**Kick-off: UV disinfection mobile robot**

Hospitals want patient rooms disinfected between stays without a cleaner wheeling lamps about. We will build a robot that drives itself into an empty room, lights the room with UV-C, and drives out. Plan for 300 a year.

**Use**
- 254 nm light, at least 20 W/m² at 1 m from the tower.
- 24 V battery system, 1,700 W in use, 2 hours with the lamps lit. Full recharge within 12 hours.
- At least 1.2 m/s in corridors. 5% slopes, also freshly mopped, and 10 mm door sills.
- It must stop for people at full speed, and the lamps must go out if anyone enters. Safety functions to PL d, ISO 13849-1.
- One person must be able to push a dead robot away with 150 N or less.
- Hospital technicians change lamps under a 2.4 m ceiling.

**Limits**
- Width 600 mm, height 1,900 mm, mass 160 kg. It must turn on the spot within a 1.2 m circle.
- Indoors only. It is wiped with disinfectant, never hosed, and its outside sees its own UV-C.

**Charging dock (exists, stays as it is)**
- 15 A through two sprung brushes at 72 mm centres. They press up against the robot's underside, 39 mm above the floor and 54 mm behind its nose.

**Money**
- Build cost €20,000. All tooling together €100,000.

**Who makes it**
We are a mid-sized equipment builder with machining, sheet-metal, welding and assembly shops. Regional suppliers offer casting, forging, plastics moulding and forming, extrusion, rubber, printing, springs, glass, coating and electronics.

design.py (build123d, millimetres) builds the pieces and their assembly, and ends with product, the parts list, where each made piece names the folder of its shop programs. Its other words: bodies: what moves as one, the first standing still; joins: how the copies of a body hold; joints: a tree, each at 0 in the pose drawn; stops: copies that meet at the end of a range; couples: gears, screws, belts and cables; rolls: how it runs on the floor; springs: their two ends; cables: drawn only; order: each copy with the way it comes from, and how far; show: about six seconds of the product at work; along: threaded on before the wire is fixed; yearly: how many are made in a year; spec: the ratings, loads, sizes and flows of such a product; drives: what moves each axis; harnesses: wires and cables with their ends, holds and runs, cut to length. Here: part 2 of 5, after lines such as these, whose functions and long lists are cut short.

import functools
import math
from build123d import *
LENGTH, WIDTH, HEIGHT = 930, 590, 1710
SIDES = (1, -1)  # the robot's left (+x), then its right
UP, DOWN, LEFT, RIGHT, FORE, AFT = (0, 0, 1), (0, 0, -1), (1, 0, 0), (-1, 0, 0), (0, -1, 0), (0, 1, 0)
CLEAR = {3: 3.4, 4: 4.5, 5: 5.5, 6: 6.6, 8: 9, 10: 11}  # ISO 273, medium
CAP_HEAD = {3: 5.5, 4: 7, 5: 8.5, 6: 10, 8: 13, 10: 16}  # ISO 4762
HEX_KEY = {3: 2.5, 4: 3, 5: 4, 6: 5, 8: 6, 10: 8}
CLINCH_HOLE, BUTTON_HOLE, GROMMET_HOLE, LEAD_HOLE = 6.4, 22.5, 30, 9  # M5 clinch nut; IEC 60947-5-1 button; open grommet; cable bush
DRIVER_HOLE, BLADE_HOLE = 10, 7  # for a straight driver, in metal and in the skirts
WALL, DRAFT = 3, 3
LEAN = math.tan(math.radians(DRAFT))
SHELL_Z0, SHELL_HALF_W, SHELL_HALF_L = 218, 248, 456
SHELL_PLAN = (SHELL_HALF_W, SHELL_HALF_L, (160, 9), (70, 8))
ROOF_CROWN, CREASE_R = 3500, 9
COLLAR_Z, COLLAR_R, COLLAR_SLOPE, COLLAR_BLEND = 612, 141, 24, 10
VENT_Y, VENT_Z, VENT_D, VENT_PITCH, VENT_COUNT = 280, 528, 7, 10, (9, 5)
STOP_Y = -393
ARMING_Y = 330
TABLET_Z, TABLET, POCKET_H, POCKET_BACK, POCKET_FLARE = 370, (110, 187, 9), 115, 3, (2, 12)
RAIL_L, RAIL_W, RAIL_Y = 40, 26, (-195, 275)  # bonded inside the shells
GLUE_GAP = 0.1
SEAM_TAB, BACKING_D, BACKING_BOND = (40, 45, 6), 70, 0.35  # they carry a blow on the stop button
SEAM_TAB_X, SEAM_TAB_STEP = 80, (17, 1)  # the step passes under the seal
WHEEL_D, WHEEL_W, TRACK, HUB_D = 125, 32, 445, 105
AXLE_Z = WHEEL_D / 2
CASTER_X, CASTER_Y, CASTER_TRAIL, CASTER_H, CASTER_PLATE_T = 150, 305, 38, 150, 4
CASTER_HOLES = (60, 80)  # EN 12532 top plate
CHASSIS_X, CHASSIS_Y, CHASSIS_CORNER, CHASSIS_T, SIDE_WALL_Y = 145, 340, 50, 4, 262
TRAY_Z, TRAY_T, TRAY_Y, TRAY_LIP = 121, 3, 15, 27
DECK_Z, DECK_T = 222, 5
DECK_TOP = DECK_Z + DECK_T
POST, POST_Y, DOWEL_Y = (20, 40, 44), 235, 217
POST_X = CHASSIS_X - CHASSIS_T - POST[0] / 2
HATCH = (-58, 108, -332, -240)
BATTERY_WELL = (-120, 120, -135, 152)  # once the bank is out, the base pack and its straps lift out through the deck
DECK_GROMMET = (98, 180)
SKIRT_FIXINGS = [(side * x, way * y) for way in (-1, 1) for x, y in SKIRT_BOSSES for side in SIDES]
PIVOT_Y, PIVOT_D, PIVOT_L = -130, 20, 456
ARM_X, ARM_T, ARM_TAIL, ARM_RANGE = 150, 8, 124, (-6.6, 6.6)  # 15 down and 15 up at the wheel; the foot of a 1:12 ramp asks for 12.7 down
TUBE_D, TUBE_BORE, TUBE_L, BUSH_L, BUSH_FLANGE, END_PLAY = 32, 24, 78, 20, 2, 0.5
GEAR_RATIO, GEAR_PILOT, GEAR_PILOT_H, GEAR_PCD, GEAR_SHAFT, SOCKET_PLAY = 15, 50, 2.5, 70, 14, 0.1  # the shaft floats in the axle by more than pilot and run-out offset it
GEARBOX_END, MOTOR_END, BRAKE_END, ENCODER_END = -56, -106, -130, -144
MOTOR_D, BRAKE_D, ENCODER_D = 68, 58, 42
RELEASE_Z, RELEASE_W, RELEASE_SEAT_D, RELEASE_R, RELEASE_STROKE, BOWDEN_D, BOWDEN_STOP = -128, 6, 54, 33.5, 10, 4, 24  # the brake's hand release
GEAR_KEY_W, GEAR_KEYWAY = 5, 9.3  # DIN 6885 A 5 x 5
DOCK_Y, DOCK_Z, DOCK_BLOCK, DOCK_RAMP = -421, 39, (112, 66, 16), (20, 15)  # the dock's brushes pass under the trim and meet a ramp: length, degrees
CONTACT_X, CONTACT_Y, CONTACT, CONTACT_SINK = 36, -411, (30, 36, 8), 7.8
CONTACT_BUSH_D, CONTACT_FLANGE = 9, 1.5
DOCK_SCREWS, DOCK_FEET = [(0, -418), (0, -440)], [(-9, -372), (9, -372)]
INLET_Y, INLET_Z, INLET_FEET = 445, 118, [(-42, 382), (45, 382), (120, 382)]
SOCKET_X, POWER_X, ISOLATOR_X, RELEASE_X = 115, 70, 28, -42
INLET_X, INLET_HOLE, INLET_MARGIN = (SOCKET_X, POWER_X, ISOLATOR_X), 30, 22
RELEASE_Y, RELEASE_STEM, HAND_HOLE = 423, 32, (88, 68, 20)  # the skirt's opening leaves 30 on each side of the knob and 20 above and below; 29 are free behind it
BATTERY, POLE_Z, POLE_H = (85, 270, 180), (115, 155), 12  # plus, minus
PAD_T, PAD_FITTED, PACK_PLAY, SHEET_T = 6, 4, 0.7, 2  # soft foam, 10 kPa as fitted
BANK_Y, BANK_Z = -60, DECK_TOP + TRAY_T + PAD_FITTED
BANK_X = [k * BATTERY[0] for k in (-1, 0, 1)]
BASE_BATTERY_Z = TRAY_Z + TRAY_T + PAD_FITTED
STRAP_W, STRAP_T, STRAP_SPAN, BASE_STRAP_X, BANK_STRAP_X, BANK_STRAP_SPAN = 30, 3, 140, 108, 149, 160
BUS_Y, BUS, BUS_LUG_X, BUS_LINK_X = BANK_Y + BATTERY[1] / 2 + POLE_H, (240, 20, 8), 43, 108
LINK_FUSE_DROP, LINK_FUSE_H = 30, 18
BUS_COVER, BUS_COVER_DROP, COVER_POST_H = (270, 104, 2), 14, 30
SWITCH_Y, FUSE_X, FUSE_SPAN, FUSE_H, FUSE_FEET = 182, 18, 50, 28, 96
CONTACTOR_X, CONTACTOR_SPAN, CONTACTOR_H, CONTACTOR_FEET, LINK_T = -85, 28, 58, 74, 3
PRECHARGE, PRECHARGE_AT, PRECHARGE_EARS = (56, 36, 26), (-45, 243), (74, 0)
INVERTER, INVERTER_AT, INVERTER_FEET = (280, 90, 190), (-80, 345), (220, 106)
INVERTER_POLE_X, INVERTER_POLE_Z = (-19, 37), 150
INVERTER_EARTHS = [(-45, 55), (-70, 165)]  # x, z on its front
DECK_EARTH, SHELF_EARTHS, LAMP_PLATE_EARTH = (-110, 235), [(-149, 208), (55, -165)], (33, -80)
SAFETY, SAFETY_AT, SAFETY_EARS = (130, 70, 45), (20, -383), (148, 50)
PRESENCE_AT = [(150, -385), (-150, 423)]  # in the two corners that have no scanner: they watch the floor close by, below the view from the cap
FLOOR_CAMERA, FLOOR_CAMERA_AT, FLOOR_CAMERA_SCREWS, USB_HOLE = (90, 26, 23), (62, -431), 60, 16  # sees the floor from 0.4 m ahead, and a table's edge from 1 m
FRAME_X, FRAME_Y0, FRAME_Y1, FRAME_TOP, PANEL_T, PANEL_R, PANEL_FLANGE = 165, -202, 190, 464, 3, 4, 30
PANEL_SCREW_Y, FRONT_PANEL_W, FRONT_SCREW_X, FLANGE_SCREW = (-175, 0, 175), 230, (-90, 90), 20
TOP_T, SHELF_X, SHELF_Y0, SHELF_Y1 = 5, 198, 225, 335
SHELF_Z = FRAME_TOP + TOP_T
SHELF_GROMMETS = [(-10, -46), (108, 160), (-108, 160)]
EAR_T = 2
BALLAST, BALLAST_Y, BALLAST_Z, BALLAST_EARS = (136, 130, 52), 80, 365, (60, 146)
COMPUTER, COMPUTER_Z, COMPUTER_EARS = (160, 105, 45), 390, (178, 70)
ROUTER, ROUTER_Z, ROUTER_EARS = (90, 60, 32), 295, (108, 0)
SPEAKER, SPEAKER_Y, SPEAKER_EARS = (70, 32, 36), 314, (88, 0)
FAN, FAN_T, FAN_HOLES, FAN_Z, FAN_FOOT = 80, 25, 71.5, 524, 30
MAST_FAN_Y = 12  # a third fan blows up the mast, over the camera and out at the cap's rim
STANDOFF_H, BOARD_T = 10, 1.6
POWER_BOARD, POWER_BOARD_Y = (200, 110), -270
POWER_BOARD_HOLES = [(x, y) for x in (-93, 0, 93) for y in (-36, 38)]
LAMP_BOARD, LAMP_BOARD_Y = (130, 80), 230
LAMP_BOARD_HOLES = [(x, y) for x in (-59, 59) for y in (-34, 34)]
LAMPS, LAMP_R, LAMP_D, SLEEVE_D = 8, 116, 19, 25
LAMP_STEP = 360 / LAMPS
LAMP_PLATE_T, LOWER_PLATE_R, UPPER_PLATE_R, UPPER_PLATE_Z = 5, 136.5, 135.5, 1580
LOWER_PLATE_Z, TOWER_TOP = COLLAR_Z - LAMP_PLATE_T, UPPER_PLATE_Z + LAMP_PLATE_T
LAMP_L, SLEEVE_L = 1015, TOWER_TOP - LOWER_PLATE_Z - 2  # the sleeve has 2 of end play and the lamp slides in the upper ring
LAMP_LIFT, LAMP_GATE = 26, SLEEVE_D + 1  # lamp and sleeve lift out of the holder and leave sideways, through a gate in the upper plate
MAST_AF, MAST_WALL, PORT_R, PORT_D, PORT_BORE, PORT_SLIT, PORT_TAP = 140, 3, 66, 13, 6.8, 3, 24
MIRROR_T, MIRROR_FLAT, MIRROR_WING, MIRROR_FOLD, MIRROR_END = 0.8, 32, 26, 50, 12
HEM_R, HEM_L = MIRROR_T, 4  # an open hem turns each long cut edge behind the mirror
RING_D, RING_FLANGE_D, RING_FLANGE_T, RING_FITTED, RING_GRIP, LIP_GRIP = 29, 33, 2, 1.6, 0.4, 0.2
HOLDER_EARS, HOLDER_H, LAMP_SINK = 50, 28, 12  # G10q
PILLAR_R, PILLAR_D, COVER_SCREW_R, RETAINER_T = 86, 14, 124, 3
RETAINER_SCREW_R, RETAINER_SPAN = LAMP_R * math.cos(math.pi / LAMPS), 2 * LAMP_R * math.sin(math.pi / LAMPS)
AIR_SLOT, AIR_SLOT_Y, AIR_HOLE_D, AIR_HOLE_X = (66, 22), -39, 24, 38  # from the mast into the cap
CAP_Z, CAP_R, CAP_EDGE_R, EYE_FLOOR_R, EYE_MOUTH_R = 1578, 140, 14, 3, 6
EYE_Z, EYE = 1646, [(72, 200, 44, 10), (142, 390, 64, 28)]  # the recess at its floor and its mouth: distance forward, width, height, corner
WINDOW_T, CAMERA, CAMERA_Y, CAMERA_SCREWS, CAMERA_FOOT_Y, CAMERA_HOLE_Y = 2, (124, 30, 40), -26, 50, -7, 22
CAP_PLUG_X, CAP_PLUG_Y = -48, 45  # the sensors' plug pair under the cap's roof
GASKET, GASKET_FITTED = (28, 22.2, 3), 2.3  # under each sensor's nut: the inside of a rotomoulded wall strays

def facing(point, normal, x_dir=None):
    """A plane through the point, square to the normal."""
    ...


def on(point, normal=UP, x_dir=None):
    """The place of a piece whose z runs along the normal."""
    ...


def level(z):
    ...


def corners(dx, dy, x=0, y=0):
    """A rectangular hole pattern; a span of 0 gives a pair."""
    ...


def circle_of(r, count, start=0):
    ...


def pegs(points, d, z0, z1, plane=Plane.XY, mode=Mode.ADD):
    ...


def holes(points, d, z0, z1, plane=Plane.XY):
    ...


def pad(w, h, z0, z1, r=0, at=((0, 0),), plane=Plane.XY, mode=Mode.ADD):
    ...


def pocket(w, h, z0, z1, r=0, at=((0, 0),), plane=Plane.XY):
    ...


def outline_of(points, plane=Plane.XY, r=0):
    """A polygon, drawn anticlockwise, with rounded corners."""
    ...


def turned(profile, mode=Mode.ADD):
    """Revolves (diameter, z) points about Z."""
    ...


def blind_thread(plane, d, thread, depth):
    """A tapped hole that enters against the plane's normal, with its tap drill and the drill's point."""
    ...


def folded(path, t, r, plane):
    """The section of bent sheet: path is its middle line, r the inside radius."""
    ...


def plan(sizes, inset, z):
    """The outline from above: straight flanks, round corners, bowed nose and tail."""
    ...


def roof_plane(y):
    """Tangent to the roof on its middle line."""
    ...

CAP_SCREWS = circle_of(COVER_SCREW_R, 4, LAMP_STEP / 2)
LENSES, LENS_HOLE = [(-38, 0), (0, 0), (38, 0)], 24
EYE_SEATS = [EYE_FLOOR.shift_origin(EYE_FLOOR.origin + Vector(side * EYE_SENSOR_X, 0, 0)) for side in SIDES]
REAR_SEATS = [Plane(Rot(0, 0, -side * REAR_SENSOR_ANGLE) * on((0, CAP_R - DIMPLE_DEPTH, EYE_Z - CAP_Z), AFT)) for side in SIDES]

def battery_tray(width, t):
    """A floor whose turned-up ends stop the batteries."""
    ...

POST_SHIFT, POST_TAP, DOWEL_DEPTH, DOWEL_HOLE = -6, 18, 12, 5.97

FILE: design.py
def make_gearbox_output():
    """Planet carrier with its planets and keyed shaft."""
    with BuildPart() as part:
        turned([(0, -20), (44, -20), (44, -14.1), (17, -14.1), (17, 2.6), (21, 2.6), (21, 4), (GEAR_SHAFT - 0.03, 4), (GEAR_SHAFT - 0.03, 26.5), (GEAR_SHAFT - 1, 27), (0, 27)])
        pad(4, GEAR_KEY_W - 0.02, 8, 24, at=[(GEAR_SHAFT / 2, 0)])
        pegs(circle_of(15, 3), 17, GEARBOX_END + 6, -20)
    return part.part


def can(d, z0, z1, room_d, room_z0, room_z1):
    """A round case about the motor's shaft, hollow where its rotating part runs."""
    with BuildPart() as part:
        pegs([(0, 0)], d, z0, z1)
        chamfer(part.edges().sort_by(Axis.Z)[0], 1.5)
        holes([(0, 0)], room_d, room_z0, room_z1)
        holes([(0, 0)], 8.06, z0, z1)
    return part.part


def make_motor_stator():
    return can(MOTOR_D, MOTOR_END, GEARBOX_END, 39, MOTOR_END + 8, GEARBOX_END - 8)


BOWDEN_EYE = [(RELEASE_R, RELEASE_Z + RELEASE_W / 2)]


def make_motor_brake():
    """With a groove for the release ring, and a stop for the cable's sheath on either hand."""
    case = can(BRAKE_D, BRAKE_END, MOTOR_END, 48, MOTOR_END - 6, MOTOR_END)
    z0, z1 = RELEASE_Z - 0.1, RELEASE_Z + RELEASE_W + 0.1
    with BuildPart() as part:
        add(case)
        turned([(RELEASE_SEAT_D, z0), (BRAKE_D, z0), (BRAKE_D, z1), (RELEASE_SEAT_D, z1)], Mode.SUBTRACT)
        pad(7, 6, z0, z1, at=corners(0, 2 * BOWDEN_STOP, RELEASE_R, 0))
        pad(28, 6, z1, z1 + 4, at=corners(0, 2 * BOWDEN_STOP, RELEASE_R - 10.5, 0))
        holes(BOWDEN_EYE, BOWDEN_D + 0.2, -BRAKE_D, BRAKE_D, Plane.XZ)
    return part.part


def make_release_ring():
    """Turned by its cable, it lifts the brake's armature on three ball ramps; the brake's springs turn it back."""
    with BuildPart() as part:
        pegs([(0, 0)], BRAKE_D + 4, RELEASE_Z, RELEASE_Z + RELEASE_W)
        pad(7, 6, RELEASE_Z, RELEASE_Z + RELEASE_W, at=[(RELEASE_R, 0)])
        holes([(0, 0)], RELEASE_SEAT_D + 0.1, RELEASE_Z, RELEASE_Z + RELEASE_W)
    return part.part


def make_motor_encoder():
    return can(ENCODER_D, ENCODER_END, BRAKE_END, 34, ENCODER_END + 3, BRAKE_END)


def make_motor_rotor():
    """Shaft with sun gear, magnets, brake disc and code wheel."""
    with BuildPart() as part:
        pegs([(0, 0)], 8, ENCODER_END + 1, GEARBOX_END + 2)
        pegs([(0, 0)], 12, GEARBOX_END + 2, -21)
        pegs([(0, 0)], 38, MOTOR_END + 8.1, GEARBOX_END - 8.1)
        pegs([(0, 0)], 46, MOTOR_END - 5.8, MOTOR_END - 0.2)
        pegs([(0, 0)], 30, ENCODER_END + 6, ENCODER_END + 7)
    return part.part


def make_caster_top():
    """Top plate, ball race and king pin, about the swivel on the floor."""
    with BuildPart() as part:
        pad(CASTER_HOLES[0] + 20, CASTER_HOLES[1] + 20, CASTER_H - CASTER_PLATE_T, CASTER_H, 8)
        turned([(0, 127), (22, 127), (22, 129.9), (14, 129.9), (14, 136), (60, 136), (66, 139), (66, CASTER_H - 1), (0, CASTER_H - 1)])
        holes(corners(*CASTER_HOLES), CLEAR[8], CASTER_H - CASTER_PLATE_T, CASTER_H)
    return part.part


def make_caster_fork():
    leg = [(-28, 134), (28, 134), (CASTER_TRAIL + 16, AXLE_Z - 13), (CASTER_TRAIL - 12, AXLE_Z - 13)]
    with BuildPart() as part:
        for x in (-22, 19):
            extrude(outline_of(leg, Plane.YZ.offset(x), 5), amount=3, dir=LEFT)
        pegs([(0, 0)], 70, 130, 136)
        holes([(0, 0)], 14.1, 130, 136)
        pegs([(CASTER_TRAIL, AXLE_Z)], 12, -24, 24, Plane.YZ)
    return part.part


def make_caster_wheel():
    with BuildPart() as part:
        pegs([(0, 0)], WHEEL_D, -WHEEL_W / 2, WHEEL_W / 2)
        fillet(part.edges().filter_by(GeomType.CIRCLE), 9)
        for side in SIDES:
            turned([(34, side * WHEEL_W / 2), (40, side * 6), (88, side * 6), (96, side * WHEEL_W / 2)], Mode.SUBTRACT)
        pegs([(0, 0)], 24, -18.9, 18.9)
        holes([(0, 0)], 12.1, -19, 19)
    return part.part


# ---------------------------------------------------------------- charging

DOCK_TOP = DOCK_Z + DOCK_BLOCK[2]
CONTACTS = corners(2 * CONTACT_X, 0, 0, CONTACT_Y - DOCK_Y)
DOCK_SECTION = [(y - DOCK_BLOCK[1] / 2, z) for y, z in [(0, DOCK_RAMP[0] * math.tan(math.radians(DOCK_RAMP[1]))), (DOCK_RAMP[0], 0), (DOCK_BLOCK[1], 0), DOCK_BLOCK[1:], (0, DOCK_BLOCK[2])]]


def make_dock_bracket():
    t = TRAY_T
    path = [(-360, CASTER_H - t / 2), (-397, CASTER_H - t / 2), (-397, DOCK_TOP + t / 2), (DOCK_Y - DOCK_BLOCK[1] / 2, DOCK_TOP + t / 2)]
    with BuildPart() as part:
        extrude(folded(path, t, t, Plane.YZ), amount=18, both=True)
        holes(DOCK_SCREWS + DOCK_FEET, CLEAR[5], 0, CASTER_H)
    return part.part


def make_dock_block():
    with BuildPart() as part:
        extrude(outline_of(DOCK_SECTION, Plane.YZ), amount=DOCK_BLOCK[0] / 2, both=True)
        pocket(CONTACT[0] + 0.4, CONTACT[1] + 0.4, 0, CONTACT_SINK, 4.2, CONTACTS)
        holes(CONTACTS, CONTACT_BUSH_D, 0, DOCK_BLOCK[2])
        holes([(x, y - DOCK_Y) for x, y in DOCK_SCREWS], 5, 0, DOCK_BLOCK[2])
    return part.part


def make_dock_contact():
    """The dock's sprung brushes wipe its underside."""
    with BuildPart() as part:
        pad(*CONTACT[:2], 0, CONTACT[2], 4)
        holes([(0, 0)], 5, 0, CONTACT[2])
    return part.part


CONTACT_BUSH_Z = (CONTACT_SINK - DOCK_BLOCK[2], CONTACT_FLANGE)
CONTACT_BUSH = ([(CONTACT_BUSH_D - 0.2, CONTACT_BUSH_Z[0]), (CONTACT_BUSH_D - 0.2, 0), (13, 0), (13, CONTACT_FLANGE)], [(CLEAR[5], z) for z in CONTACT_BUSH_Z])


def make_contact_bush():
    """Carries the current, and the screw's pull, past the acetal block."""
    with BuildPart() as part:
        turned(CONTACT_BUSH[0] + CONTACT_BUSH[1][::-1])
    return part.part


def make_inlet_bracket():
    """One flange for the socket and the switches, and one set back for the brake release."""
    t, root, strip = TRAY_T, 370, 30
    with BuildPart() as part:
        for y, xs in ((INLET_Y, INLET_X), (RELEASE_Y, [RELEASE_X])):
            path = [(root, CASTER_H - t / 2), (y - t / 2, CASTER_H - t / 2), (y - t / 2, INLET_Z - INLET_MARGIN)]
            extrude(folded(path, t, t, Plane.YZ.offset(min(xs) - INLET_MARGIN)), amount=max(xs) - min(xs) + 2 * INLET_MARGIN, dir=LEFT)
            holes([(x, INLET_Z) for x in xs], BUTTON_HOLE, -y, 0, Plane.XZ)
        pad(ISOLATOR_X - RELEASE_X, strip, CASTER_H - t, CASTER_H, at=[((ISOLATOR_X + RELEASE_X) / 2, root + strip / 2)])
        holes(INLET_FEET, CLEAR[5], 0, CASTER_H)
    return part.part


BUTTON_DEPTH = 32


def panel_device(head):
    """A 22 mm panel device: its head above z = 0, its threaded barrel and contact block below."""
    with BuildPart() as part:
        turned([(0, -BUTTON_DEPTH), (20, -BUTTON_DEPTH), (20, -14), (22, -14), (22, 0), *head])
    return part.part


def make_stop_button():
    return panel_device([(28, 0), (28, 5), (18, 7), (18, 14), (30, 15), (30, 23), (26, 27), (16, 29.5), (0, 30)])


def make_arming_button():
    return panel_device([(28, 0), (28, 2), (24, 4), (20, 4), (20, 5), (0, 5.5)])


def make_power_button():
    return panel_device([(28, 0), (28, 12), (26, 13), (20, 13), (20, 14), (0, 14)])


def make_charging_socket():
    return panel_device([(28, 0), (28, 10), (26, 11), (19, 11), (19, -8), (8, -8), (8, 8), (0, 8)])


def make_battery_switch():
    body = panel_device([(28, 0), (28, 12), (26, 13), (0, 13)])
    with BuildPart() as part:
        add(body)
        pocket(2, 9, 3, 13)  # for the key
    return part.part


RELEASE_COLLAR = (-26, -22)


def make_release_body():
    body = panel_device([(28, 0), (28, 2), (26, 3), (0, 3)])
    with BuildPart() as part:
        add(body)
        holes([(0, 0)], 10.1, -BUTTON_DEPTH, 3)
        holes([(0, 0)], 15, RELEASE_COLLAR[0], RELEASE_COLLAR[1] + RELEASE_STROKE)
    return part.part


def make_release_knob():
    """Pulled out, it frees both brakes, and stays out until its middle button is pressed."""
    z0, z1 = RELEASE_COLLAR
    with BuildPart() as part:
        head = [(d, RELEASE_STEM + z) for d, z in [(10, 0), (26, 1), (28, 2), (28, 5), (26, 6), (10, 6), (10, 7), (0, 7)]]
        turned([(0, -BUTTON_DEPTH), (10, -BUTTON_DEPTH), (10, z0), (14, z0), (14, z1), (10, z1), *head])
    return part.part


def make_panel_nut():
    with BuildPart() as part:
        with BuildSketch():
            RegularPolygon(13.5, 6, major_radius=False)
        extrude(amount=5)
        holes([(0, 0)], 22, 0, 5)
    return part.part


# ---------------------------------------------------------------- deck, batteries and power

SCANNER, SCANNER_Z, SCANNER_AT, SCANNER_HEAD_D, SCANNER_HEAD_H = (102, 106, 152), 163, (158, 352), 94, 60  # hung head down; the scan plane is 194 high, under the 200 of a lying person
SCANNER_BACK = SCANNER[1] - SCANNER[0] / 2
SCANNER_PLACES = [Rot(0, 0, a) * Pos(-SCANNER_AT[0], -SCANNER_AT[1], 0) * Rot(0, 0, -45) for a in (0, 180)]
SCANNER_SCREWS, SCANNER_FEET, SCANNER_SETTING = corners(56, 44, 0, SCANNER_Z + 112), corners(50, 0, 0, SCANNER_BACK + 20), 6


def make_scanner_body():
    with BuildPart() as part:
        with BuildSketch(level(SCANNER_Z + SCANNER_HEAD_H)):
            Circle(SCANNER[0] / 2)
            Rectangle(SCANNER[0], SCANNER_BACK, align=(Align.CENTER, Align.MIN))
        extrude(amount=SCANNER[2] - SCANNER_HEAD_H)
        chamfer(part.faces().sort_by(Axis.Z)[-1].edges(), 3)
        holes(SCANNER_SCREWS, 5, -SCANNER_BACK, 12 - SCANNER_BACK, Plane.XZ)
    return part.part


def make_scanner_head():
    with BuildPart() as part:
        turned([(d, SCANNER_Z + z) for d, z in [(0, 0), (90, 0), (SCANNER_HEAD_D, 2), (SCANNER_HEAD_D, 12), (90, 12), (74, 42), (84, 42), (84, SCANNER_HEAD_H), (0, SCANNER_HEAD_H)]])
    return part.part


def make_scanner_bracket():
    t = TRAY_T
    path = [(SCANNER_BACK + t / 2, SCANNER_Z + SCANNER[2] - 4), (SCANNER_BACK + t / 2, DECK_TOP + t / 2), (SCANNER_BACK + 30, DECK_TOP + t / 2)]
    with BuildPart() as part:
        extrude(folded(path, t, t, Plane.YZ), amount=38, both=True)
        with BuildSketch(Plane.XZ):
            with Locations(*SCANNER_SCREWS):
                SlotCenterToCenter(SCANNER_SETTING, CLEAR[5], rotation=90)  # to set the scan plane
        extrude(amount=-SCANNER_BACK - t, mode=Mode.SUBTRACT)
        holes(SCANNER_FEET, CLEAR[5], DECK_TOP, DECK_TOP + t)
    return part.part


def make_presence_sensor():
    """Its dome sees the half of the room that lies before its flange."""
    return panel_device([(28, 0), (28, 3), (22, 3), (22, 9), (18, 14), (10, 17), (0, 18)])


def make_floor_camera():
    w, depth, h = FLOOR_CAMERA
    with BuildPart() as part:
        pad(w, h, -depth / 2, depth / 2, 6, [(0, -h / 2)], Plane.XZ)
        holes([(x, -h / 2) for x in (-25, 0, 25)], 10, depth / 2 - 1, depth / 2, Plane.XZ)
        holes(corners(FLOOR_CAMERA_SCREWS, 0), 4, -8, 0)
    return part.part


def spot(place, x, y, z=0):
    """A point of a placed piece, in the robot's frame."""
    return tuple((place * Pos(x, y, z)).position)


RAIL_INSET = WALL + (DECK_TOP - SHELL_Z0) * LEAN + RAIL_W / 2
RAIL_PLACES = [
    *[Pos(side * (SHELL_HALF_W - RAIL_INSET - GLUE_GAP), y, DECK_TOP) * Rot(0, 0, -90 * side) for side in SIDES for y in RAIL_Y],
    Pos(0, RAIL_INSET + 0.35 - SHELL_HALF_L, DECK_TOP) * Rot(0, 0, 180),
    Pos(0, SHELL_HALF_L - RAIL_INSET - 0.25, DECK_TOP),
]
SHELL_SCREWS = [spot(place, 0, 0)[:2] for place in RAIL_PLACES]
DOWELS = [(side * POST_X, side * DOWEL_Y) for side in SIDES]
FRONT_FLANGE_SCREWS = [(x, FRAME_Y0 - FLANGE_SCREW) for x in FRONT_SCREW_X]
BANK_STRAP_SCREWS = corners(2 * BANK_STRAP_X, BANK_STRAP_SPAN, 0, BANK_Y)
DECK_FIXINGS = {  # screw: thickness of the foot under it, places
    "Scanner foot screw": (TRAY_T, [spot(place, *at)[:2] for place in SCANNER_PLACES for at in SCANNER_FEET]),
    "Bank strap screw": (TRAY_T + STRAP_T, BANK_STRAP_SCREWS),
    "Switchgear screw": (4, corners(FUSE_FEET, 0, FUSE_X, SWITCH_Y) + corners(CONTACTOR_FEET, 0, CONTACTOR_X, SWITCH_Y)),
    "Inverter screw": (3, corners(*INVERTER_FEET, *INVERTER_AT)),
    "Safety unit screw": (EAR_T, corners(*SAFETY_EARS, *SAFETY_AT)),
    "Precharge screw": (EAR_T, corners(*PRECHARGE_EARS, *PRECHARGE_AT)),
    "Panel screw": (PANEL_T, [(side * (FRAME_X + FLANGE_SCREW), y) for side in SIDES for y in PANEL_SCREW_Y] + FRONT_FLANGE_SCREWS),
}
DECK_THREADS = [at for _, places in DECK_FIXINGS.values() for at in places]
FLOOR_CAMERA_FEET = corners(FLOOR_CAMERA_SCREWS, 0, *FLOOR_CAMERA_AT)


def make_deck():
    with BuildPart() as part:
        extrude(plan(SHELL_PLAN, 2 * WALL, 0), amount=DECK_T, dir=UP)
        for place in SCANNER_PLACES:
            pocket(SCANNER[0] + 4, 200, 0, DECK_T, 2, [(0, SCANNER_BACK + 1 - 100)], Plane(place))
        for x0, x1, y0, y1 in (HATCH, BATTERY_WELL):
            pocket(x1 - x0, y1 - y0, 0, DECK_T, 15, [((x0 + x1) / 2, (y0 + y1) / 2)])
        pocket(8, 120, 0, DECK_T, 3, [at for x in (400, 428, 456) for at in corners(x, 2 * BALLAST_Y)])  # air for the ballasts
        holes(corners(2 * POST_X, 2 * POST_Y), CLEAR[10], 0, DECK_T)
        holes(DOWELS[:1], 6.5, 0, DECK_T)
        with BuildSketch():
            with Locations(DOWELS[1]):
                SlotCenterToCenter(4, 6.5, rotation=math.degrees(math.atan2(DOWEL_Y, POST_X)))  # points at the first dowel
        extrude(amount=DECK_T, mode=Mode.SUBTRACT)
        holes([DECK_GROMMET], GROMMET_HOLE, 0, DECK_T)
        holes(PRESENCE_AT, BUTTON_HOLE, 0, DECK_T)
        holes([FLOOR_CAMERA_AT], USB_HOLE, 0, DECK_T)
        holes(FLOOR_CAMERA_FEET, CLEAR[4], 0, DECK_T)
        holes([*DECK_THREADS, DECK_EARTH], 5, 0, DECK_T)
        holes(SHELL_SCREWS, CLEAR[6], 0, DECK_T)  # wide, to set the seams
        holes(SKIRT_FIXINGS, DRIVER_HOLE, 0, DECK_T)
    return part.part


def make_hatch_liner():
    x0, x1, y0, y1 = HATCH
    w, h, middle = x1 - x0, y1 - y0, [((x0 + x1) / 2, (y0 + y1) / 2)]
    with BuildPart() as part:
        pad(w, h, DECK_Z + 0.5, DECK_TOP, 15, middle)
        pad(w + 8, h + 8, DECK_TOP, DECK_TOP + 1.5, 19, middle)
        pocket(w - 3, h - 3, DECK_Z, DECK_TOP + 1.5, 13.5, middle)
    return part.part


def make_battery():
    w, length, h = BATTERY
    poles = [(0, z) for z in POLE_Z]
    with BuildPart() as part:
        pad(w, length, 0, h)
        fillet(part.edges(), 4)
        pegs(poles, 18, -length / 2 - POLE_H, -length / 2, Plane.XZ)
        holes(poles, 6, -length / 2 - POLE_H, 2 - length / 2, Plane.XZ)
    return part.part


def battery_pad(width):
    with BuildPart() as part:
        pad(width - 10, BATTERY[1] - 20, 0, PAD_T, 10)
    return part.part


def make_base_pad():
    return battery_pad(BATTERY[2])


def make_bank_pad():
    return battery_pad(len(BANK_X) * BATTERY[0])


def strap(width, height, screw_x):
    t = STRAP_T
    half = [(screw_x + 10, t / 2), (width / 2 + PACK_PLAY + t / 2, t / 2), (width / 2 + PACK_PLAY + t / 2, PAD_FITTED + height + t / 2)]
    with BuildPart() as part:
        extrude(folded(half + [(-x, z) for x, z in half[::-1]], t, t, Plane.XZ), amount=STRAP_W / 2, both=True)
        holes(corners(2 * screw_x, 0), CLEAR[5], 0, t)
    return part.part


def make_base_strap():
    return strap(BATTERY[2], BATTERY[0], BASE_STRAP_X)


def make_bank_strap():
    return strap(len(BANK_X) * BATTERY[0], BATTERY[2], BANK_STRAP_X)


def make_battery_cradle():
    with BuildPart() as part:
        battery_tray(2 * (BANK_STRAP_X + 10), TRAY_T)
        holes(corners(2 * BANK_STRAP_X, BANK_STRAP_SPAN), CLEAR[5], 0, TRAY_T)
    return part.part


def make_busbar():
    with BuildPart() as part:
        pad(*BUS[:2], 0, BUS[2], 4)
        holes([(x, 0) for x in BANK_X], 7, 0, BUS[2])
        holes(corners(2 * BUS_LUG_X, 0) + corners(2 * BUS_LINK_X, 0), 6, 0, BUS[2])
    return part.part


COVER_POSTS = [(-side * BUS_LUG_X, BANK_Z + z) for side, z in zip(SIDES, POLE_Z)]  # x, z: one on each busbar
BUS_COVER_Y, BUS_COVER_Z = BUS_Y + BUS[2] + COVER_POST_H, BANK_Z + sum(POLE_Z) / 2 - BUS_COVER_DROP


def make_busbar_cover():
    """Keeps tools off both bars, their lugs and their fuses."""
    with BuildPart() as part:
        pad(*BUS_COVER[:2], 0, BUS_COVER[2], 8)
        holes([(x, z - BUS_COVER_Z) for x, z in COVER_POSTS], CLEAR[6] + 0.4, 0, BUS_COVER[2])
    return part.part


def make_main_fuse():
    """A bolt-down fuse in its holder."""
    with BuildPart() as part:
        pad(FUSE_FEET + 16, 34, 0, 4, 5)
        pad(FUSE_SPAN + 26, 34, 4, FUSE_H - 4, 4)
        pad(FUSE_SPAN + 18, 18, FUSE_H - 4, FUSE_H, 2)
        pad(24, 20, FUSE_H - 4, FUSE_H + 7, 2)
        holes(corners(FUSE_SPAN, 0), 6, FUSE_H - 14, FUSE_H)
        holes(corners(FUSE_FEET, 0), CLEAR[5], 0, 4)
    return part.part


def make_link_fuse():
    """A terminal fuse on its tab, which is screwed to the busbar."""
    terminal = [(0, LINK_FUSE_DROP)]
    with BuildPart() as part:
        pad(20, LINK_FUSE_DROP + 20, 0, LINK_T, 3, [(0, LINK_FUSE_DROP / 2)])
        pad(22, 22, LINK_T, LINK_FUSE_H, 3, terminal)
        holes([(0, 0)], CLEAR[6], 0, LINK_T)
        holes(terminal, 6, LINK_FUSE_H - 12, LINK_FUSE_H)
    return part.part


def make_lamp_contactor():
    with BuildPart() as part:
        pad(CONTACTOR_FEET + 14, 24, 0, 4, 8)
        turned([(0, 0), (56, 0), (56, CONTACTOR_H - 9), (50, CONTACTOR_H - 6), (0, CONTACTOR_H - 6)])
        pegs(corners(CONTACTOR_SPAN, 0), 15, CONTACTOR_H - 6, CONTACTOR_H)
        holes(corners(CONTACTOR_SPAN, 0), 6, CONTACTOR_H - 14, CONTACTOR_H)
        holes(corners(CONTACTOR_FEET, 0), CLEAR[5], 0, 4)
    return part.part


FUSE_IN, FUSE_OUT = [(FUSE_X + side * FUSE_SPAN / 2, SWITCH_Y, DECK_TOP + FUSE_H) for side in SIDES]
CONTACTOR_IN, CONTACTOR_OUT = [(CONTACTOR_X + side * CONTACTOR_SPAN / 2, SWITCH_Y, DECK_TOP + CONTACTOR_H) for side in SIDES]


def make_fuse_link():
    t, step = LINK_T, (FUSE_OUT[0] + CONTACTOR_IN[0]) / 2
    path = [(FUSE_OUT[0] + 10, FUSE_H + t / 2), (step, FUSE_H + t / 2), (step, CONTACTOR_H + t / 2), (CONTACTOR_IN[0] - 10, CONTACTOR_H + t / 2)]
    with BuildPart() as part:
        extrude(folded(path, t, t, Plane.XZ), amount=10, both=True)
        holes([(FUSE_OUT[0], 0), (CONTACTOR_IN[0], 0)], CLEAR[6], 0, CONTACTOR_H + t)
    return part.part


def make_inverter():
    w, depth, h = INVERTER
    poles = [(x, INVERTER_POLE_Z) for x in INVERTER_POLE_X]
    with BuildPart() as part:
        pad(INVERTER_FEET[0] + 20, INVERTER_FEET[1] + 14, 0, 3, 4)
        pad(w, depth, 0, h, 6)
        pocket(w, 5, h - 8, h, at=[(0, y) for y in range(-30, 31, 10)])
        pegs(poles, 20, depth / 2, depth / 2 + POLE_H, Plane.XZ)
        holes(poles, 6, depth / 2 - 2, depth / 2 + POLE_H, Plane.XZ)
        holes(INVERTER_EARTHS, 5, depth / 2 - 10, depth / 2, Plane.XZ)
        holes(corners(*INVERTER_FEET), CLEAR[5], 0, 3)
    return part.part


# ---------------------------------------------------------------- upper frame

BALLAST_SCREWS = [at for way in SIDES for at in corners(*BALLAST_EARS, way * BALLAST_Y, BALLAST_Z)]  # y, z
FRONT_UNIT_SCREWS = corners(*COMPUTER_EARS, 0, COMPUTER_Z) + corners(*ROUTER_EARS, 0, ROUTER_Z)  # x, z
TOP_SCREW_X = FRAME_X + PANEL_T - FLANGE_SCREW
FRONT_TOP_SCREWS = [(x, FRAME_Y0 - PANEL_T + FLANGE_SCREW) for x in FRONT_SCREW_X]
TOP_SCREWS = [(side * TOP_SCREW_X, y) for side in SIDES for y in PANEL_SCREW_Y] + FRONT_TOP_SCREWS
FAN_FEET = corners(0, 56, -FLANGE_SCREW, 0)
SHELF_SCREWS = [(side * (SHELF_X + x), VENT_Y + y) for side in SIDES for x, y in FAN_FEET] + corners(*SPEAKER_EARS, 0, SPEAKER_Y)
LAMP_BOARD_FEET = [(x, y + LAMP_BOARD_Y) for x, y in LAMP_BOARD_HOLES]
MAST_PORTS = circle_of(PORT_R, 4, LAMP_STEP / 2)
PILLARS = circle_of(PILLAR_R, 4, 1.5 * LAMP_STEP)

def make_side_panel():
    """Carries the top plate, and spreads the heat of two ballasts."""
    t, x = PANEL_T, FRAME_X + PANEL_T / 2
    path = [(FRAME_X + PANEL_FLANGE, DECK_TOP + t / 2), (x, DECK_TOP + t / 2), (x, FRAME_TOP - t / 2), (FRAME_X + t - PANEL_FLANGE, FRAME_TOP - t / 2)]
    with BuildPart() as part:
        extrude(folded(path, t, PANEL_R, Plane.XZ), amount=FRAME_Y1, both=True)
        holes([(FRAME_X + FLANGE_SCREW, y) for y in PANEL_SCREW_Y], CLEAR[5], DECK_TOP, DECK_TOP + t)
        holes([(TOP_SCREW_X, y) for y in PANEL_SCREW_Y], CLINCH_HOLE, FRAME_TOP - t, FRAME_TOP)
        holes(BALLAST_SCREWS, CLINCH_HOLE, FRAME_X, FRAME_X + t, Plane.YZ)
        holes([(x, y) if x > 0 else (-x, -y) for x, y in BANK_STRAP_SCREWS], DRIVER_HOLE, FRAME_TOP - t, FRAME_TOP)
    return part.part


def make_front_panel():
    """A Z section, so that a driver reaches the screws of its foot from above."""
    t, y = PANEL_T, FRAME_Y0 - PANEL_T / 2
    path = [(FRAME_Y0 - PANEL_FLANGE, DECK_TOP + t / 2), (y, DECK_TOP + t / 2), (y, FRAME_TOP - t / 2), (FRAME_Y0 - t + PANEL_FLANGE, FRAME_TOP - t / 2)]
    with BuildPart() as part:
        extrude(folded(path, t, PANEL_R, Plane.YZ), amount=FRONT_PANEL_W / 2, both=True)
        holes(FRONT_FLANGE_SCREWS, CLEAR[5], DECK_TOP, DECK_TOP + t)
        holes(FRONT_TOP_SCREWS, CLINCH_HOLE, FRAME_TOP - t, FRAME_TOP)
        holes(FRONT_UNIT_SCREWS, CLINCH_HOLE, -FRAME_Y0, t - FRAME_Y0, Plane.XZ)
    return part.part


def make_top_plate():
    half = [(FRAME_X, FRAME_Y0 - PANEL_FLANGE), (FRAME_X, SHELF_Y0), (SHELF_X, SHELF_Y0), (SHELF_X, SHELF_Y1)]
    with BuildPart() as part:
        extrude(outline_of(half + [(-x, y) for x, y in half[::-1]], r=8), amount=TOP_T)
        holes(TOP_SCREWS + PILLARS, CLEAR[5], 0, TOP_T)
        holes(BANK_STRAP_SCREWS, DRIVER_HOLE, 0, TOP_T)
        holes(MAST_PORTS, CLEAR[8], 0, TOP_T)
        holes(SHELF_GROMMETS, GROMMET_HOLE, 0, TOP_T)
        holes([(0, MAST_FAN_Y)], FAN - 4, 0, TOP_T)
        holes(corners(FAN_HOLES, FAN_HOLES, 0, MAST_FAN_Y), 4, 0, TOP_T)
        holes(SHELF_SCREWS + SHELF_EARTHS, 5, 0, TOP_T)
        holes(LAMP_BOARD_FEET, 3, 0, TOP_T)
    return part.part


def make_fan_bracket():
    t, middle = SHEET_T, FAN_Z - SHELF_Z
    with BuildPart() as part:
        extrude(folded([(-FAN_FOOT, t / 2), (-t / 2, t / 2), (-t / 2, middle + FAN / 2 + 3)], t, t, Plane.XZ), amount=FAN / 2 + 4, both=True)
        holes([(0, middle)], FAN - 4, -t, 0, Plane.YZ)
        holes(corners(FAN_HOLES, FAN_HOLES, 0, middle), CLINCH_HOLE - 1, -t, 0, Plane.YZ)  # M4 clinch nuts
        holes(FAN_FEET, CLEAR[5], 0, t)
    return part.part


def make_fan():
    with BuildPart() as part:
        pad(FAN, FAN, 0, FAN_T, 5)
        holes([(0, 0)], FAN - 4, 0, FAN_T)
        holes(corners(FAN_HOLES, FAN_HOLES), CLEAR[4], 0, FAN_T)
        pegs([(0, 0)], 32, 1, FAN_T - 1)
        with PolarLocations(26.5, 7):
            with Locations(Pos(0, 0, FAN_T / 2) * Rot(50, 0, 0)):
                Box(24, 16, 1.2)
    return part.part


def board(size, mounting_holes):
    with BuildPart() as part:
        pad(*size, 0, BOARD_T)
        holes(mounting_holes, 3.2, 0, BOARD_T)
    return part.part


def make_power_board():
    return board(POWER_BOARD, POWER_BOARD_HOLES)


def make_lamp_board():
    return board(LAMP_BOARD, LAMP_BOARD_HOLES)


def make_tablet():
    with BuildPart() as part:
        pad(*TABLET[:2], 0, TABLET[2], 8)
        fillet(part.edges().filter_by(Plane.XY), 2)
        pocket(TABLET[0] - 14, TABLET[1] - 30, TABLET[2] - 0.3, TABLET[2])
    return part.part


# ---------------------------------------------------------------- tower

MAST_L = UPPER_PLATE_Z - SHELF_Z
MIRROR_Z = (COLLAR_Z + 0.5, UPPER_PLATE_Z - 0.5)
MIRROR_SCREW_Z = (MIRROR_Z[0] + MIRROR_END, MIRROR_Z[1] - MIRROR_END)
LAMP_TURNS = [Rot(0, 0, LAMP_STEP * k - 90) for k in range(LAMPS)]  # the first faces forward
HOLDER_SCREWS = [spot(turn, *at)[:2] for turn in LAMP_TURNS for at in corners(0, HOLDER_EARS, LAMP_R, 0)]
RETAINER_PLACES = [Rot(0, 0, LAMP_STEP * (k + 1.5)) * Pos(RETAINER_SCREW_R, 0, TOWER_TOP + RING_FITTED) for k in range(0, LAMPS, 2)]
RETAINER_SCREWS = [spot(place, 0, 0)[:2] for place in RETAINER_PLACES]
CAMERA_FEET = corners(CAMERA_SCREWS, 0, 0, CAMERA_FOOT_Y)


def mast_section():
    """A hollow octagon with four open screw ports."""
    with BuildSketch() as section:
        RegularPolygon(MAST_AF / 2, LAMPS, major_radius=False, rotation=LAMP_STEP / 2)
        RegularPolygon(MAST_AF / 2 - MAST_WALL, LAMPS, major_radius=False, rotation=LAMP_STEP / 2, mode=Mode.SUBTRACT)
        with PolarLocations(PORT_R, 4, LAMP_STEP / 2):
            Circle(PORT_D / 2)
            Rectangle(7, 9, align=(Align.MIN, Align.CENTER))
            Circle(PORT_BORE / 2, mode=Mode.SUBTRACT)
            Rectangle(PORT_D, PORT_SLIT, align=(Align.MAX, Align.CENTER), mode=Mode.SUBTRACT)
    return section.sketch


def make_mast():
    with BuildPart() as part:
        extrude(mast_section(), amount=MAST_L)
        holes(MAST_PORTS, 8, 0, PORT_TAP)
        holes(MAST_PORTS, 8, MAST_L - PORT_TAP, MAST_L)
        for turn in LAMP_TURNS[: LAMPS // 2]:
            holes([(0, z - SHELF_Z) for z in MIRROR_SCREW_Z], 3, -MAST_AF, MAST_AF, Plane(turn * Plane.YZ.location))
    return part.part


def make_reflector():
    """A mirror trough behind each lamp, hemmed where a hand reaches between the lamps."""
    root = Vector(MAST_AF / 2 + MIRROR_T / 2, MIRROR_FLAT / 2)
    tip = Pos(root) * Rot(0, 0, 90 - MIRROR_FOLD) * Pos(MIRROR_WING, 0)
    half = [(at.X, at.Y) for at in (tip.position, root)]
    trough = folded(half + [(a, -b) for a, b in half[::-1]], MIRROR_T, 1.5, Plane.XY)
    with BuildSketch(tip * Pos(0, HEM_R + MIRROR_T / 2)) as hem:
        Circle(HEM_R + MIRROR_T)
        Circle(HEM_R, mode=Mode.SUBTRACT)
        split(bisect_by=Plane.YZ)
        with Locations((0, HEM_R)):
            Rectangle(HEM_L, MIRROR_T, align=(Align.MAX, Align.MIN))
    with BuildPart() as part:
        with BuildSketch(level(MIRROR_Z[0])):
            add(hem.sketch)
            mirror(about=Plane.XZ)
            add(trough)
        extrude(amount=MIRROR_Z[1] - MIRROR_Z[0], dir=UP)
        with BuildSketch(Plane.YZ):
            with Locations((0, MIRROR_SCREW_Z[0])):
                Circle(CLEAR[3] / 2)
            with Locations((0, MIRROR_SCREW_Z[1])):
                SlotCenterToCenter(3, CLEAR[3], rotation=90)  # the hot mirror grows 0.7 more than the mast
        extrude(amount=MAST_AF, mode=Mode.SUBTRACT)
    return part.part


def lamp_plate(r):
    pegs([(0, 0)], 2 * r, 0, LAMP_PLATE_T)
    holes(circle_of(LAMP_R, LAMPS), RING_D, 0, LAMP_PLATE_T)


def make_lower_lamp_plate():
    with BuildPart() as part:
        lamp_plate(LOWER_PLATE_R)
        with BuildSketch():
            RegularPolygon(MAST_AF / 2 + 0.8, LAMPS, major_radius=False, rotation=LAMP_STEP / 2)
        extrude(amount=LAMP_PLATE_T, mode=Mode.SUBTRACT)
        holes(PILLARS, CLEAR[5], 0, LAMP_PLATE_T)
        holes(HOLDER_SCREWS, 4, 0, LAMP_PLATE_T)
        holes([LAMP_PLATE_EARTH], 5, 0, LAMP_PLATE_T)
        holes(circle_of(COVER_SCREW_R, LAMPS, LAMP_STEP / 2), CLEAR[4], 0, LAMP_PLATE_T)
    return part.part


def make_upper_lamp_plate():
    with BuildPart() as part:
        lamp_plate(UPPER_PLATE_R)
        with BuildSketch():
            with PolarLocations(LAMP_R, LAMPS):
                Rectangle(RING_D, LAMP_GATE, align=(Align.MIN, Align.CENTER))
        extrude(amount=LAMP_PLATE_T, mode=Mode.SUBTRACT)
        pocket(*AIR_SLOT, 0, LAMP_PLATE_T, 10, [(0, AIR_SLOT_Y)])
        holes(corners(2 * AIR_HOLE_X, 0, 0, CAMERA_HOLE_Y), AIR_HOLE_D, 0, LAMP_PLATE_T)
        holes(MAST_PORTS, CLEAR[8], 0, LAMP_PLATE_T)
        holes(RETAINER_SCREWS, 5, 0, LAMP_PLATE_T)
        holes(CAMERA_FEET, 4, 0, LAMP_PLATE_T)
        holes(CAP_SCREWS, CLEAR[4], 0, LAMP_PLATE_T)
        holes([(0, CAMERA_HOLE_Y)], GROMMET_HOLE, 0, LAMP_PLATE_T)
    return part.part


def make_lamp_retainer():
    """A yoke that presses the upper rings of two lamps down; one screw frees it."""
    with BuildPart() as part:
        with BuildSketch():
            SlotCenterToCenter(RETAINER_SPAN, RING_FLANGE_D, rotation=90)
        extrude(amount=RETAINER_T)
        holes([(0, 0)], CLEAR[5], 0, RETAINER_T)
        holes(corners(0, RETAINER_SPAN), LAMP_D + 3, 0, RETAINER_T)
    return part.part


PILLAR_L, PILLAR_TAP = LOWER_PLATE_Z - SHELF_Z, 13


def make_pillar():
    with BuildPart() as part:
        pegs([(0, 0)], PILLAR_D, 0, PILLAR_L)
        for plane in (level(PILLAR_L), facing((0, 0, 0), DOWN)):
            blind_thread(plane, 5, PILLAR_TAP, PILLAR_TAP + 3)
    return part.part


def make_sleeve_ring():
    """Cushions the quartz sleeve in the plate; its lip centres the lamp lightly, and is notched so that the sleeve breathes."""
    bore, lip = SLEEVE_D - RING_GRIP, LAMP_D - LIP_GRIP
    with BuildPart() as part:
        turned([(lip, -RING_FLANGE_T / 2), (lip + 1, -RING_FLANGE_T), (RING_FLANGE_D, -RING_FLANGE_T), (RING_FLANGE_D, 0), (RING_D, 0), (RING_D, LAMP_PLATE_T), (RING_D - 1, LAMP_PLATE_T + 1),
                (SLEEVE_D + 1, LAMP_PLATE_T + 1), (bore, LAMP_PLATE_T), (bore, 0), (lip + 1, 0)])
        holes(circle_of(LAMP_D / 2, 6, 30), 3, -RING_FLANGE_T, 0)
    return part.part


LAMP_PINS = corners(6.35, 7.92)  # G10q


def make_lamp():
    with BuildPart() as part:
        pegs([(0, 0)], LAMP_D, -LAMP_SINK, LAMP_L - LAMP_SINK)
        chamfer(part.edges().filter_by(GeomType.CIRCLE), 0.5)
        pegs(LAMP_PINS, 2.35, -LAMP_SINK - 7, -LAMP_SINK)
        pocket(4, LAMP_D, LAMP_L - LAMP_SINK - 14, LAMP_L - LAMP_SINK, at=corners(LAMP_D, 0))  # finger flats on the end cap show how the pins stand
    return part.part


def make_lamp_holder():
    with BuildPart() as part:
        with BuildSketch():
            SlotCenterToCenter(HOLDER_EARS, 10, rotation=90)
        extrude(amount=-5)
        turned([(0, -HOLDER_H), (28, -HOLDER_H), (30, -8), (38, -6), (38, 0), (0, 0)])
        holes([(0, 0)], RING_FLANGE_D + 1.5, -RING_FITTED, 0)
        turned([(0, -LAMP_SINK), (LAMP_D + 0.4, -LAMP_SINK), (LAMP_D + 0.4, -RING_FITTED - 2), (LAMP_D + 2.4, -RING_FITTED), (0, -RING_FITTED)], Mode.SUBTRACT)
        holes(LAMP_PINS, 2.35, -LAMP_SINK - 8, 0)
        with Locations(*[(x, y, -LAMP_SINK) for x, y in LAMP_PINS]):
            Cone(1, 3, 2.5, align=(Align.CENTER, Align.CENTER, Align.MAX), mode=Mode.SUBTRACT)  # funnels lead the pins in
        holes(corners(0, HOLDER_EARS), CLEAR[4], -5, 0)
    return part.part


def make_camera_bracket():
    t = SHEET_T
    path = [(CAMERA_Y + t / 2, EYE_Z + 12), (CAMERA_Y + t / 2, TOWER_TOP + t / 2), (CAMERA_FOOT_Y + 9, TOWER_TOP + t / 2)]
    with BuildPart() as part:
        extrude(folded(path, t, t, Plane.YZ), amount=CAMERA_SCREWS / 2 + 9, both=True)
        holes(CAMERA_FEET, CLEAR[4], TOWER_TOP, TOWER_TOP + t)
        holes(corners(CAMERA_SCREWS, 0, 0, EYE_Z), CLEAR[4], 0, -CAMERA_Y, Plane.XZ)
    return part.part


def make_depth_camera():
    with BuildPart() as part:
        pad(*CAMERA[:2], 0, CAMERA[2], 10)
        holes(LENSES, 12, CAMERA[2] - 1.5, CAMERA[2])
        holes(corners(CAMERA_SCREWS, 0), 4, 0, 8)
    return part.part


# ---------------------------------------------------------------- small standard parts


@functools.cache
def screw(standard, d, length):
    """ISO 4762 cap screw, ISO 7380 button head or ISO 4026 set screw."""
    tip = [(0, -length), (0.8 * d, -length), (d, 0.1 * d - length), (d, 0)]
    head = {"ISO4762": [(CAP_HEAD[d], 0), (CAP_HEAD[d], 0.9 * d), (0.9 * CAP_HEAD[d], d), (0, d)],
            "ISO7380": [(1.9 * d, 0), (1.9 * d, 0.08 * d), (1.7 * d, 0.22 * d), (0.8 * d, 0.55 * d), (0, 0.55 * d)],
            "ISO4026": [(0, 0)]}[standard]
    with BuildPart() as part:
        turned(tip + head)
        with BuildSketch(level(head[-1][1])):
            RegularPolygon(HEX_KEY[d] / 2 if standard == "ISO4762" else 0.3 * d, 6, major_radius=False)
        extrude(amount=-0.4 * d, mode=Mode.SUBTRACT)
    return part.part


def clinch_nut(d, body):
    with BuildPart() as part:
        turned([(d, -0.9), (d + 1.4, -0.9), (d + 1.4, 0), (body, 0), (body, 2), (d, 2)])
    return part.part


def insert(d):
    with BuildPart() as part:
        turned([(d, -8), (d + 1, -8), (d + 1, 0), (d, 0)])
    return part.part


def spacer(d, across, height, stud):
    """A hexagon spacer, male and female."""
    with BuildPart() as part:
        with BuildSketch():
            RegularPolygon(across / 2, 6, major_radius=False)
        extrude(amount=height)
        pegs([(0, 0)], d, -stud, 0)
        holes([(0, 0)], d, height - d - 4, height)
    return part.part


def make_standoff():
    return spacer(3, 5.5, STANDOFF_H, 6)


def make_cover_post():
    return spacer(6, 13, COVER_POST_H, BUS[2])


def make_board_post():
    with BuildPart() as part:
        with BuildSketch():
            RegularPolygon(2.75, 6, major_radius=False)
        extrude(amount=STANDOFF_H)
        holes([(0, 0)], 3, 0, STANDOFF_H)
    return part.part


def make_dowel():
    with BuildPart() as part:
        pegs([(0, 0)], 6, 0, 16)
        chamfer(part.edges().filter_by(GeomType.CIRCLE), 0.6)
    return part.part


def make_grommet():
    d, t = GROMMET_HOLE, TOP_T
    with BuildPart() as part:
        turned([(d - 6, -3), (d - 1, -3), (d + 2, 0), (d, 0), (d, t), (d + 5, t), (d + 5, t + 2), (d - 6, t + 2)])
    return part.part


def make_lead_grommet():
    d = LEAD_HOLE
    with BuildPart() as part:
        turned([(d - 2, -CHASSIS_T), (d - 0.2, -CHASSIS_T), (d + 0.4, 1 - CHASSIS_T), (d + 0.4, 0), (d + 3, 0), (d + 3, 1), (d - 1, 1), (d - 2, 0)])
    return part.part


MOUNT_H = 5


def make_tie_mount():
    with BuildPart() as part:
        pad(19, 19, 0, 1.5, 2)
        pad(9, 6, 1.5, MOUNT_H)
        pocket(5, 6, 1.5, 3.5)
    return part.part


# ---------------------------------------------------------------- where each copy stands

DRIVES = [on((side * ARM_X, 0, AXLE_Z), (side, 0, 0)) for side in SIDES]
CASTERS = {f"{end} {hand}": (side * CASTER_X, way * CASTER_Y) for end, way in (("front", -1), ("rear", 1)) for hand, side in zip(("left", "right"), SIDES)}
HALF_TURNS = [Rot(0, 0, 0), Rot(0, 0, 180)]
TUBE_X = CHASSIS_X + END_PLAY + BUSH_FLANGE
INNER_X = CHASSIS_X - CHASSIS_T
BASE_BATTERY = on((-BATTERY[2] / 2, TRAY_Y, BASE_BATTERY_Z + BATTERY[0] / 2), LEFT)  # on its side, poles forward
BASE_POLES = [spot(BASE_BATTERY, 0, BATTERY[1] / 2 + POLE_H, z) for z in POLE_Z]
BUS_Z = [BANK_Z + z for z in POLE_Z]
BUS_LUGS = [(side * BUS_LUG_X, BUS_Y + BUS[2], z) for side, z in zip(SIDES, BUS_Z)]
BUS_LINKS, BUS_DRIVES = ([(x, BUS_Y + BUS[2], z) for z in BUS_Z] for x in (-BUS_LINK_X, BUS_LINK_X))
INVERTER_FACE = INVERTER_AT[1] - INVERTER[1] / 2
INVERTER_POLES = [(INVERTER_AT[0] + x, INVERTER_FACE - POLE_H, DECK_TOP + INVERTER_POLE_Z) for x in INVERTER_POLE_X]
LINK_FUSE, DRIVE_FUSE = on(BUS_LINKS[0], AFT), on(BUS_DRIVES[0], AFT)
BANK_TERMINALS = [spot(LINK_FUSE, 0, LINK_FUSE_DROP, LINK_FUSE_H), BUS_LINKS[1]]
DRIVE_TERMINALS = [spot(DRIVE_FUSE, 0, LINK_FUSE_DROP, LINK_FUSE_H), BUS_DRIVES[1]]
EARTHS = {  # each earth screw's place, its normal, and the way its wire leaves
    "lower earth": ((INVERTER_AT[0] + INVERTER_EARTHS[0][0], INVERTER_FACE, DECK_TOP + INVERTER_EARTHS[0][1]), FORE, DOWN),
    "upper earth": ((INVERTER_AT[0] + INVERTER_EARTHS[1][0], INVERTER_FACE, DECK_TOP + INVERTER_EARTHS[1][1]), FORE, UP),
    "deck earth": ((*DECK_EARTH, DECK_TOP), UP, AFT),
    "frame earth": ((*SHELF_EARTHS[0], SHELF_Z), UP, RIGHT),
    "shelf earth": ((*SHELF_EARTHS[1], SHELF_Z), UP, RIGHT),
    "tower earth": ((*LAMP_PLATE_EARTH, LOWER_PLATE_Z), DOWN, tuple(Vector(LAMP_PLATE_EARTH).normalized())),
}
TAB_DROP = WALL + (SEAM_TAB_X + SEAM_TAB[0] / 2) ** 2 / (2 * ROOF_CROWN) + 2 * GLUE_GAP
BACKING_DROP = 2 * WALL + BACKING_BOND
FAN_PLACES = [on((side * SHELF_X, VENT_Y, FAN_Z), (side, 0, 0)) for side in SIDES]
MAST_FAN = on((0, MAST_FAN_Y, FRAME_TOP), DOWN)
COLLAR_TURNS = [Rot(0, 0, LAMP_STEP * (k - 0.5)) for k in (0, 1, 4, 5, 6, 7, 2, 3)]  # two each: left shell, right shell, nose, tail
CAP_SENSORS = [Pos(0, 0, CAP_Z) * seat.location for seat in EYE_SEATS + REAR_SEATS]
PANEL_DEVICES = {  # each copy's place, and the thickness that its nut clamps
    "Stop button-1": (roof_plane(STOP_Y).location, BACKING_DROP),
    "Arming button-1": (roof_plane(ARMING_Y).location, WALL + 0.05),
    **{f"{name}-1": (on((x, INLET_Y, INLET_Z), AFT), TRAY_T) for name, x in zip(("Charging socket", "Power button", "Battery switch"), INLET_X)},
    "Release body-1": (on((RELEASE_X, RELEASE_Y, INLET_Z), AFT), TRAY_T),
    **{f"Presence sensor-{k}": (on((*at, DECK_Z), DOWN), DECK_T) for k, at in enumerate(PRESENCE_AT, 1)},
    **{f"Cap sensor-{k}": (place, WALL + GASKET_FITTED) for k, place in enumerate(CAP_SENSORS, 1)},
}
SIDE_LIGHTS = [Pos(side * CHASSIS_X, 0, 0) * Rot(0, 0, -90 * side) for side in SIDES]
END_LIGHTS = [turn * Pos(0, CHASSIS_Y, 0) for turn in HALF_TURNS]
UNIT_FACE = FRAME_Y0 - PANEL_T
NOSE_SEALS, TAIL_SEALS = ("Left nose seal", "Right nose seal"), ("Left tail seal", "Right tail seal")

ALONG = ("front", "middle", "rear")
LAMP_TIES = [(110, -120), (132, -62), (148, 38), (135, 105)]
MOUNTS = {  # cable tie mounts: the copy that each is stuck to, its place, its normal, the cable's way
    **{f"right bay {where}": ("Side wall-2", (-INNER_X, y, 170), LEFT, AFT) for where, y in zip(ALONG, (-120, 0, 120))},
    **{f"left bay {where}": ("Side wall-1", (INNER_X, y, 170), RIGHT, AFT) for where, y in zip(ALONG, (-120, 0, 120))},
    "nose inner": ("Front plate-1", (-24, -235, CASTER_H), DOWN, FORE),
    "nose outer": ("Front plate-1", (-12, -330, CASTER_H), DOWN, FORE),
    "tail inner": ("Rear plate-1", (0, 260, CASTER_H), DOWN, AFT),
    "tail outer": ("Rear plate-1", (0, 345, CASTER_H), DOWN, AFT),
    "left motor": ("Battery tray-1", (42, 135, TRAY_Z), DOWN, AFT),
    "right motor": ("Battery tray-1", (-42, 135, TRAY_Z), DOWN, AFT),
    **{f"bank {where}": ("Side panel-2", (-FRAME_X, y, BALLAST_Z), LEFT, AFT) for where, y in zip(ALONG, (-170, -75, 20))},
    **{f"link {where}": ("Side panel-1", (FRAME_X, y, 270), RIGHT, AFT) for where, y in zip(ALONG, (-175, -45, 85))},
    "link riser": ("Side panel-1", (FRAME_X, 150, 335), RIGHT, UP),
    **{f"data {where}": ("Side panel-1", (FRAME_X, y, 400), RIGHT, AFT) for where, y in zip(ALONG, (-105, 35, 175))},
    **{f"lamp tie {4 * half + k}": ("Top plate-1", (side * x, side * y, SHELF_Z), UP, LEFT) for half, side in enumerate(SIDES) for k, (x, y) in enumerate(LAMP_TIES, 1)},
    **{f"{hand} {what} tie": ("Top plate-1", (side * 130, y, SHELF_Z), UP, LEFT) for hand, side in zip(("left", "right"), SIDES) for what, y in (("control", 195), ("fan", 222))},
    "camera foot": ("Top plate-1", (-80, -110, FRAME_TOP), DOWN, AFT),
    "camera head": ("Camera bracket-1", (0, CAMERA_Y + SHEET_T, EYE_Z - 10), AFT, UP),
    "mast fan tie": ("Top plate-1", (-62, 125, FRAME_TOP), DOWN, LEFT),
    "presence foot": ("Inverter-1", (-150, INVERTER_AT[1] + INVERTER[1] / 2, 380), AFT, UP),
    "presence head": ("Top plate-1", (-95, 318, SHELF_Z), UP, AFT),
    "cap riser": ("Top plate-1", (-132, -210, FRAME_TOP), DOWN, AFT),
    "cap clip": ("Cap-1", (CAP_PLUG_X, CAP_PLUG_Y, HEIGHT - WALL), DOWN, LEFT),
    "cap tie": ("Cap-1", (0, CAP_PLUG_Y, HEIGHT - WALL), DOWN, LEFT),
    "coil fork": ("Side panel-2", (-FRAME_X, 170, 365), LEFT, UP),
    "speed foot": ("Battery tray-1", (0, -106, TRAY_Z), DOWN, AFT),
    "speed head": ("Deck-1", (44, -226, DECK_Z), DOWN, AFT),
}


def upright(points, z, normal=UP):
    return [on((x, y, z), normal) for x, y in points]


def both_sides(x, y, z, way=1):
    """A left and a right place, z pointing outward (or inward)."""
    return [on((side * x, y, z), (side * way, 0, 0)) for side in SIDES]


def along_drives(*zs):
    return [drive * Pos(0, 0, z) for drive in DRIVES for z in zs]


AT = {
    "Front plate": [Pos(0, 0, CASTER_H)],
    "Rear plate": [Pos(0, 0, CASTER_H)],
    "Side wall": [Plane.YZ.offset(x).location for x in (INNER_X, -CHASSIS_X)],
    "End wall": HALF_TURNS,
    "Battery tray": [Pos(0, TRAY_Y, TRAY_Z)],
    "Deck post": [Pos(side * POST_X, way * POST_Y, DECK_Z) * turn for side in SIDES for way, turn in zip(SIDES, HALF_TURNS)],
    "Dowel": upright(DOWELS, DECK_Z - DOWEL_DEPTH),
    "Pivot boss": both_sides(INNER_X, PIVOT_Y, AXLE_Z),
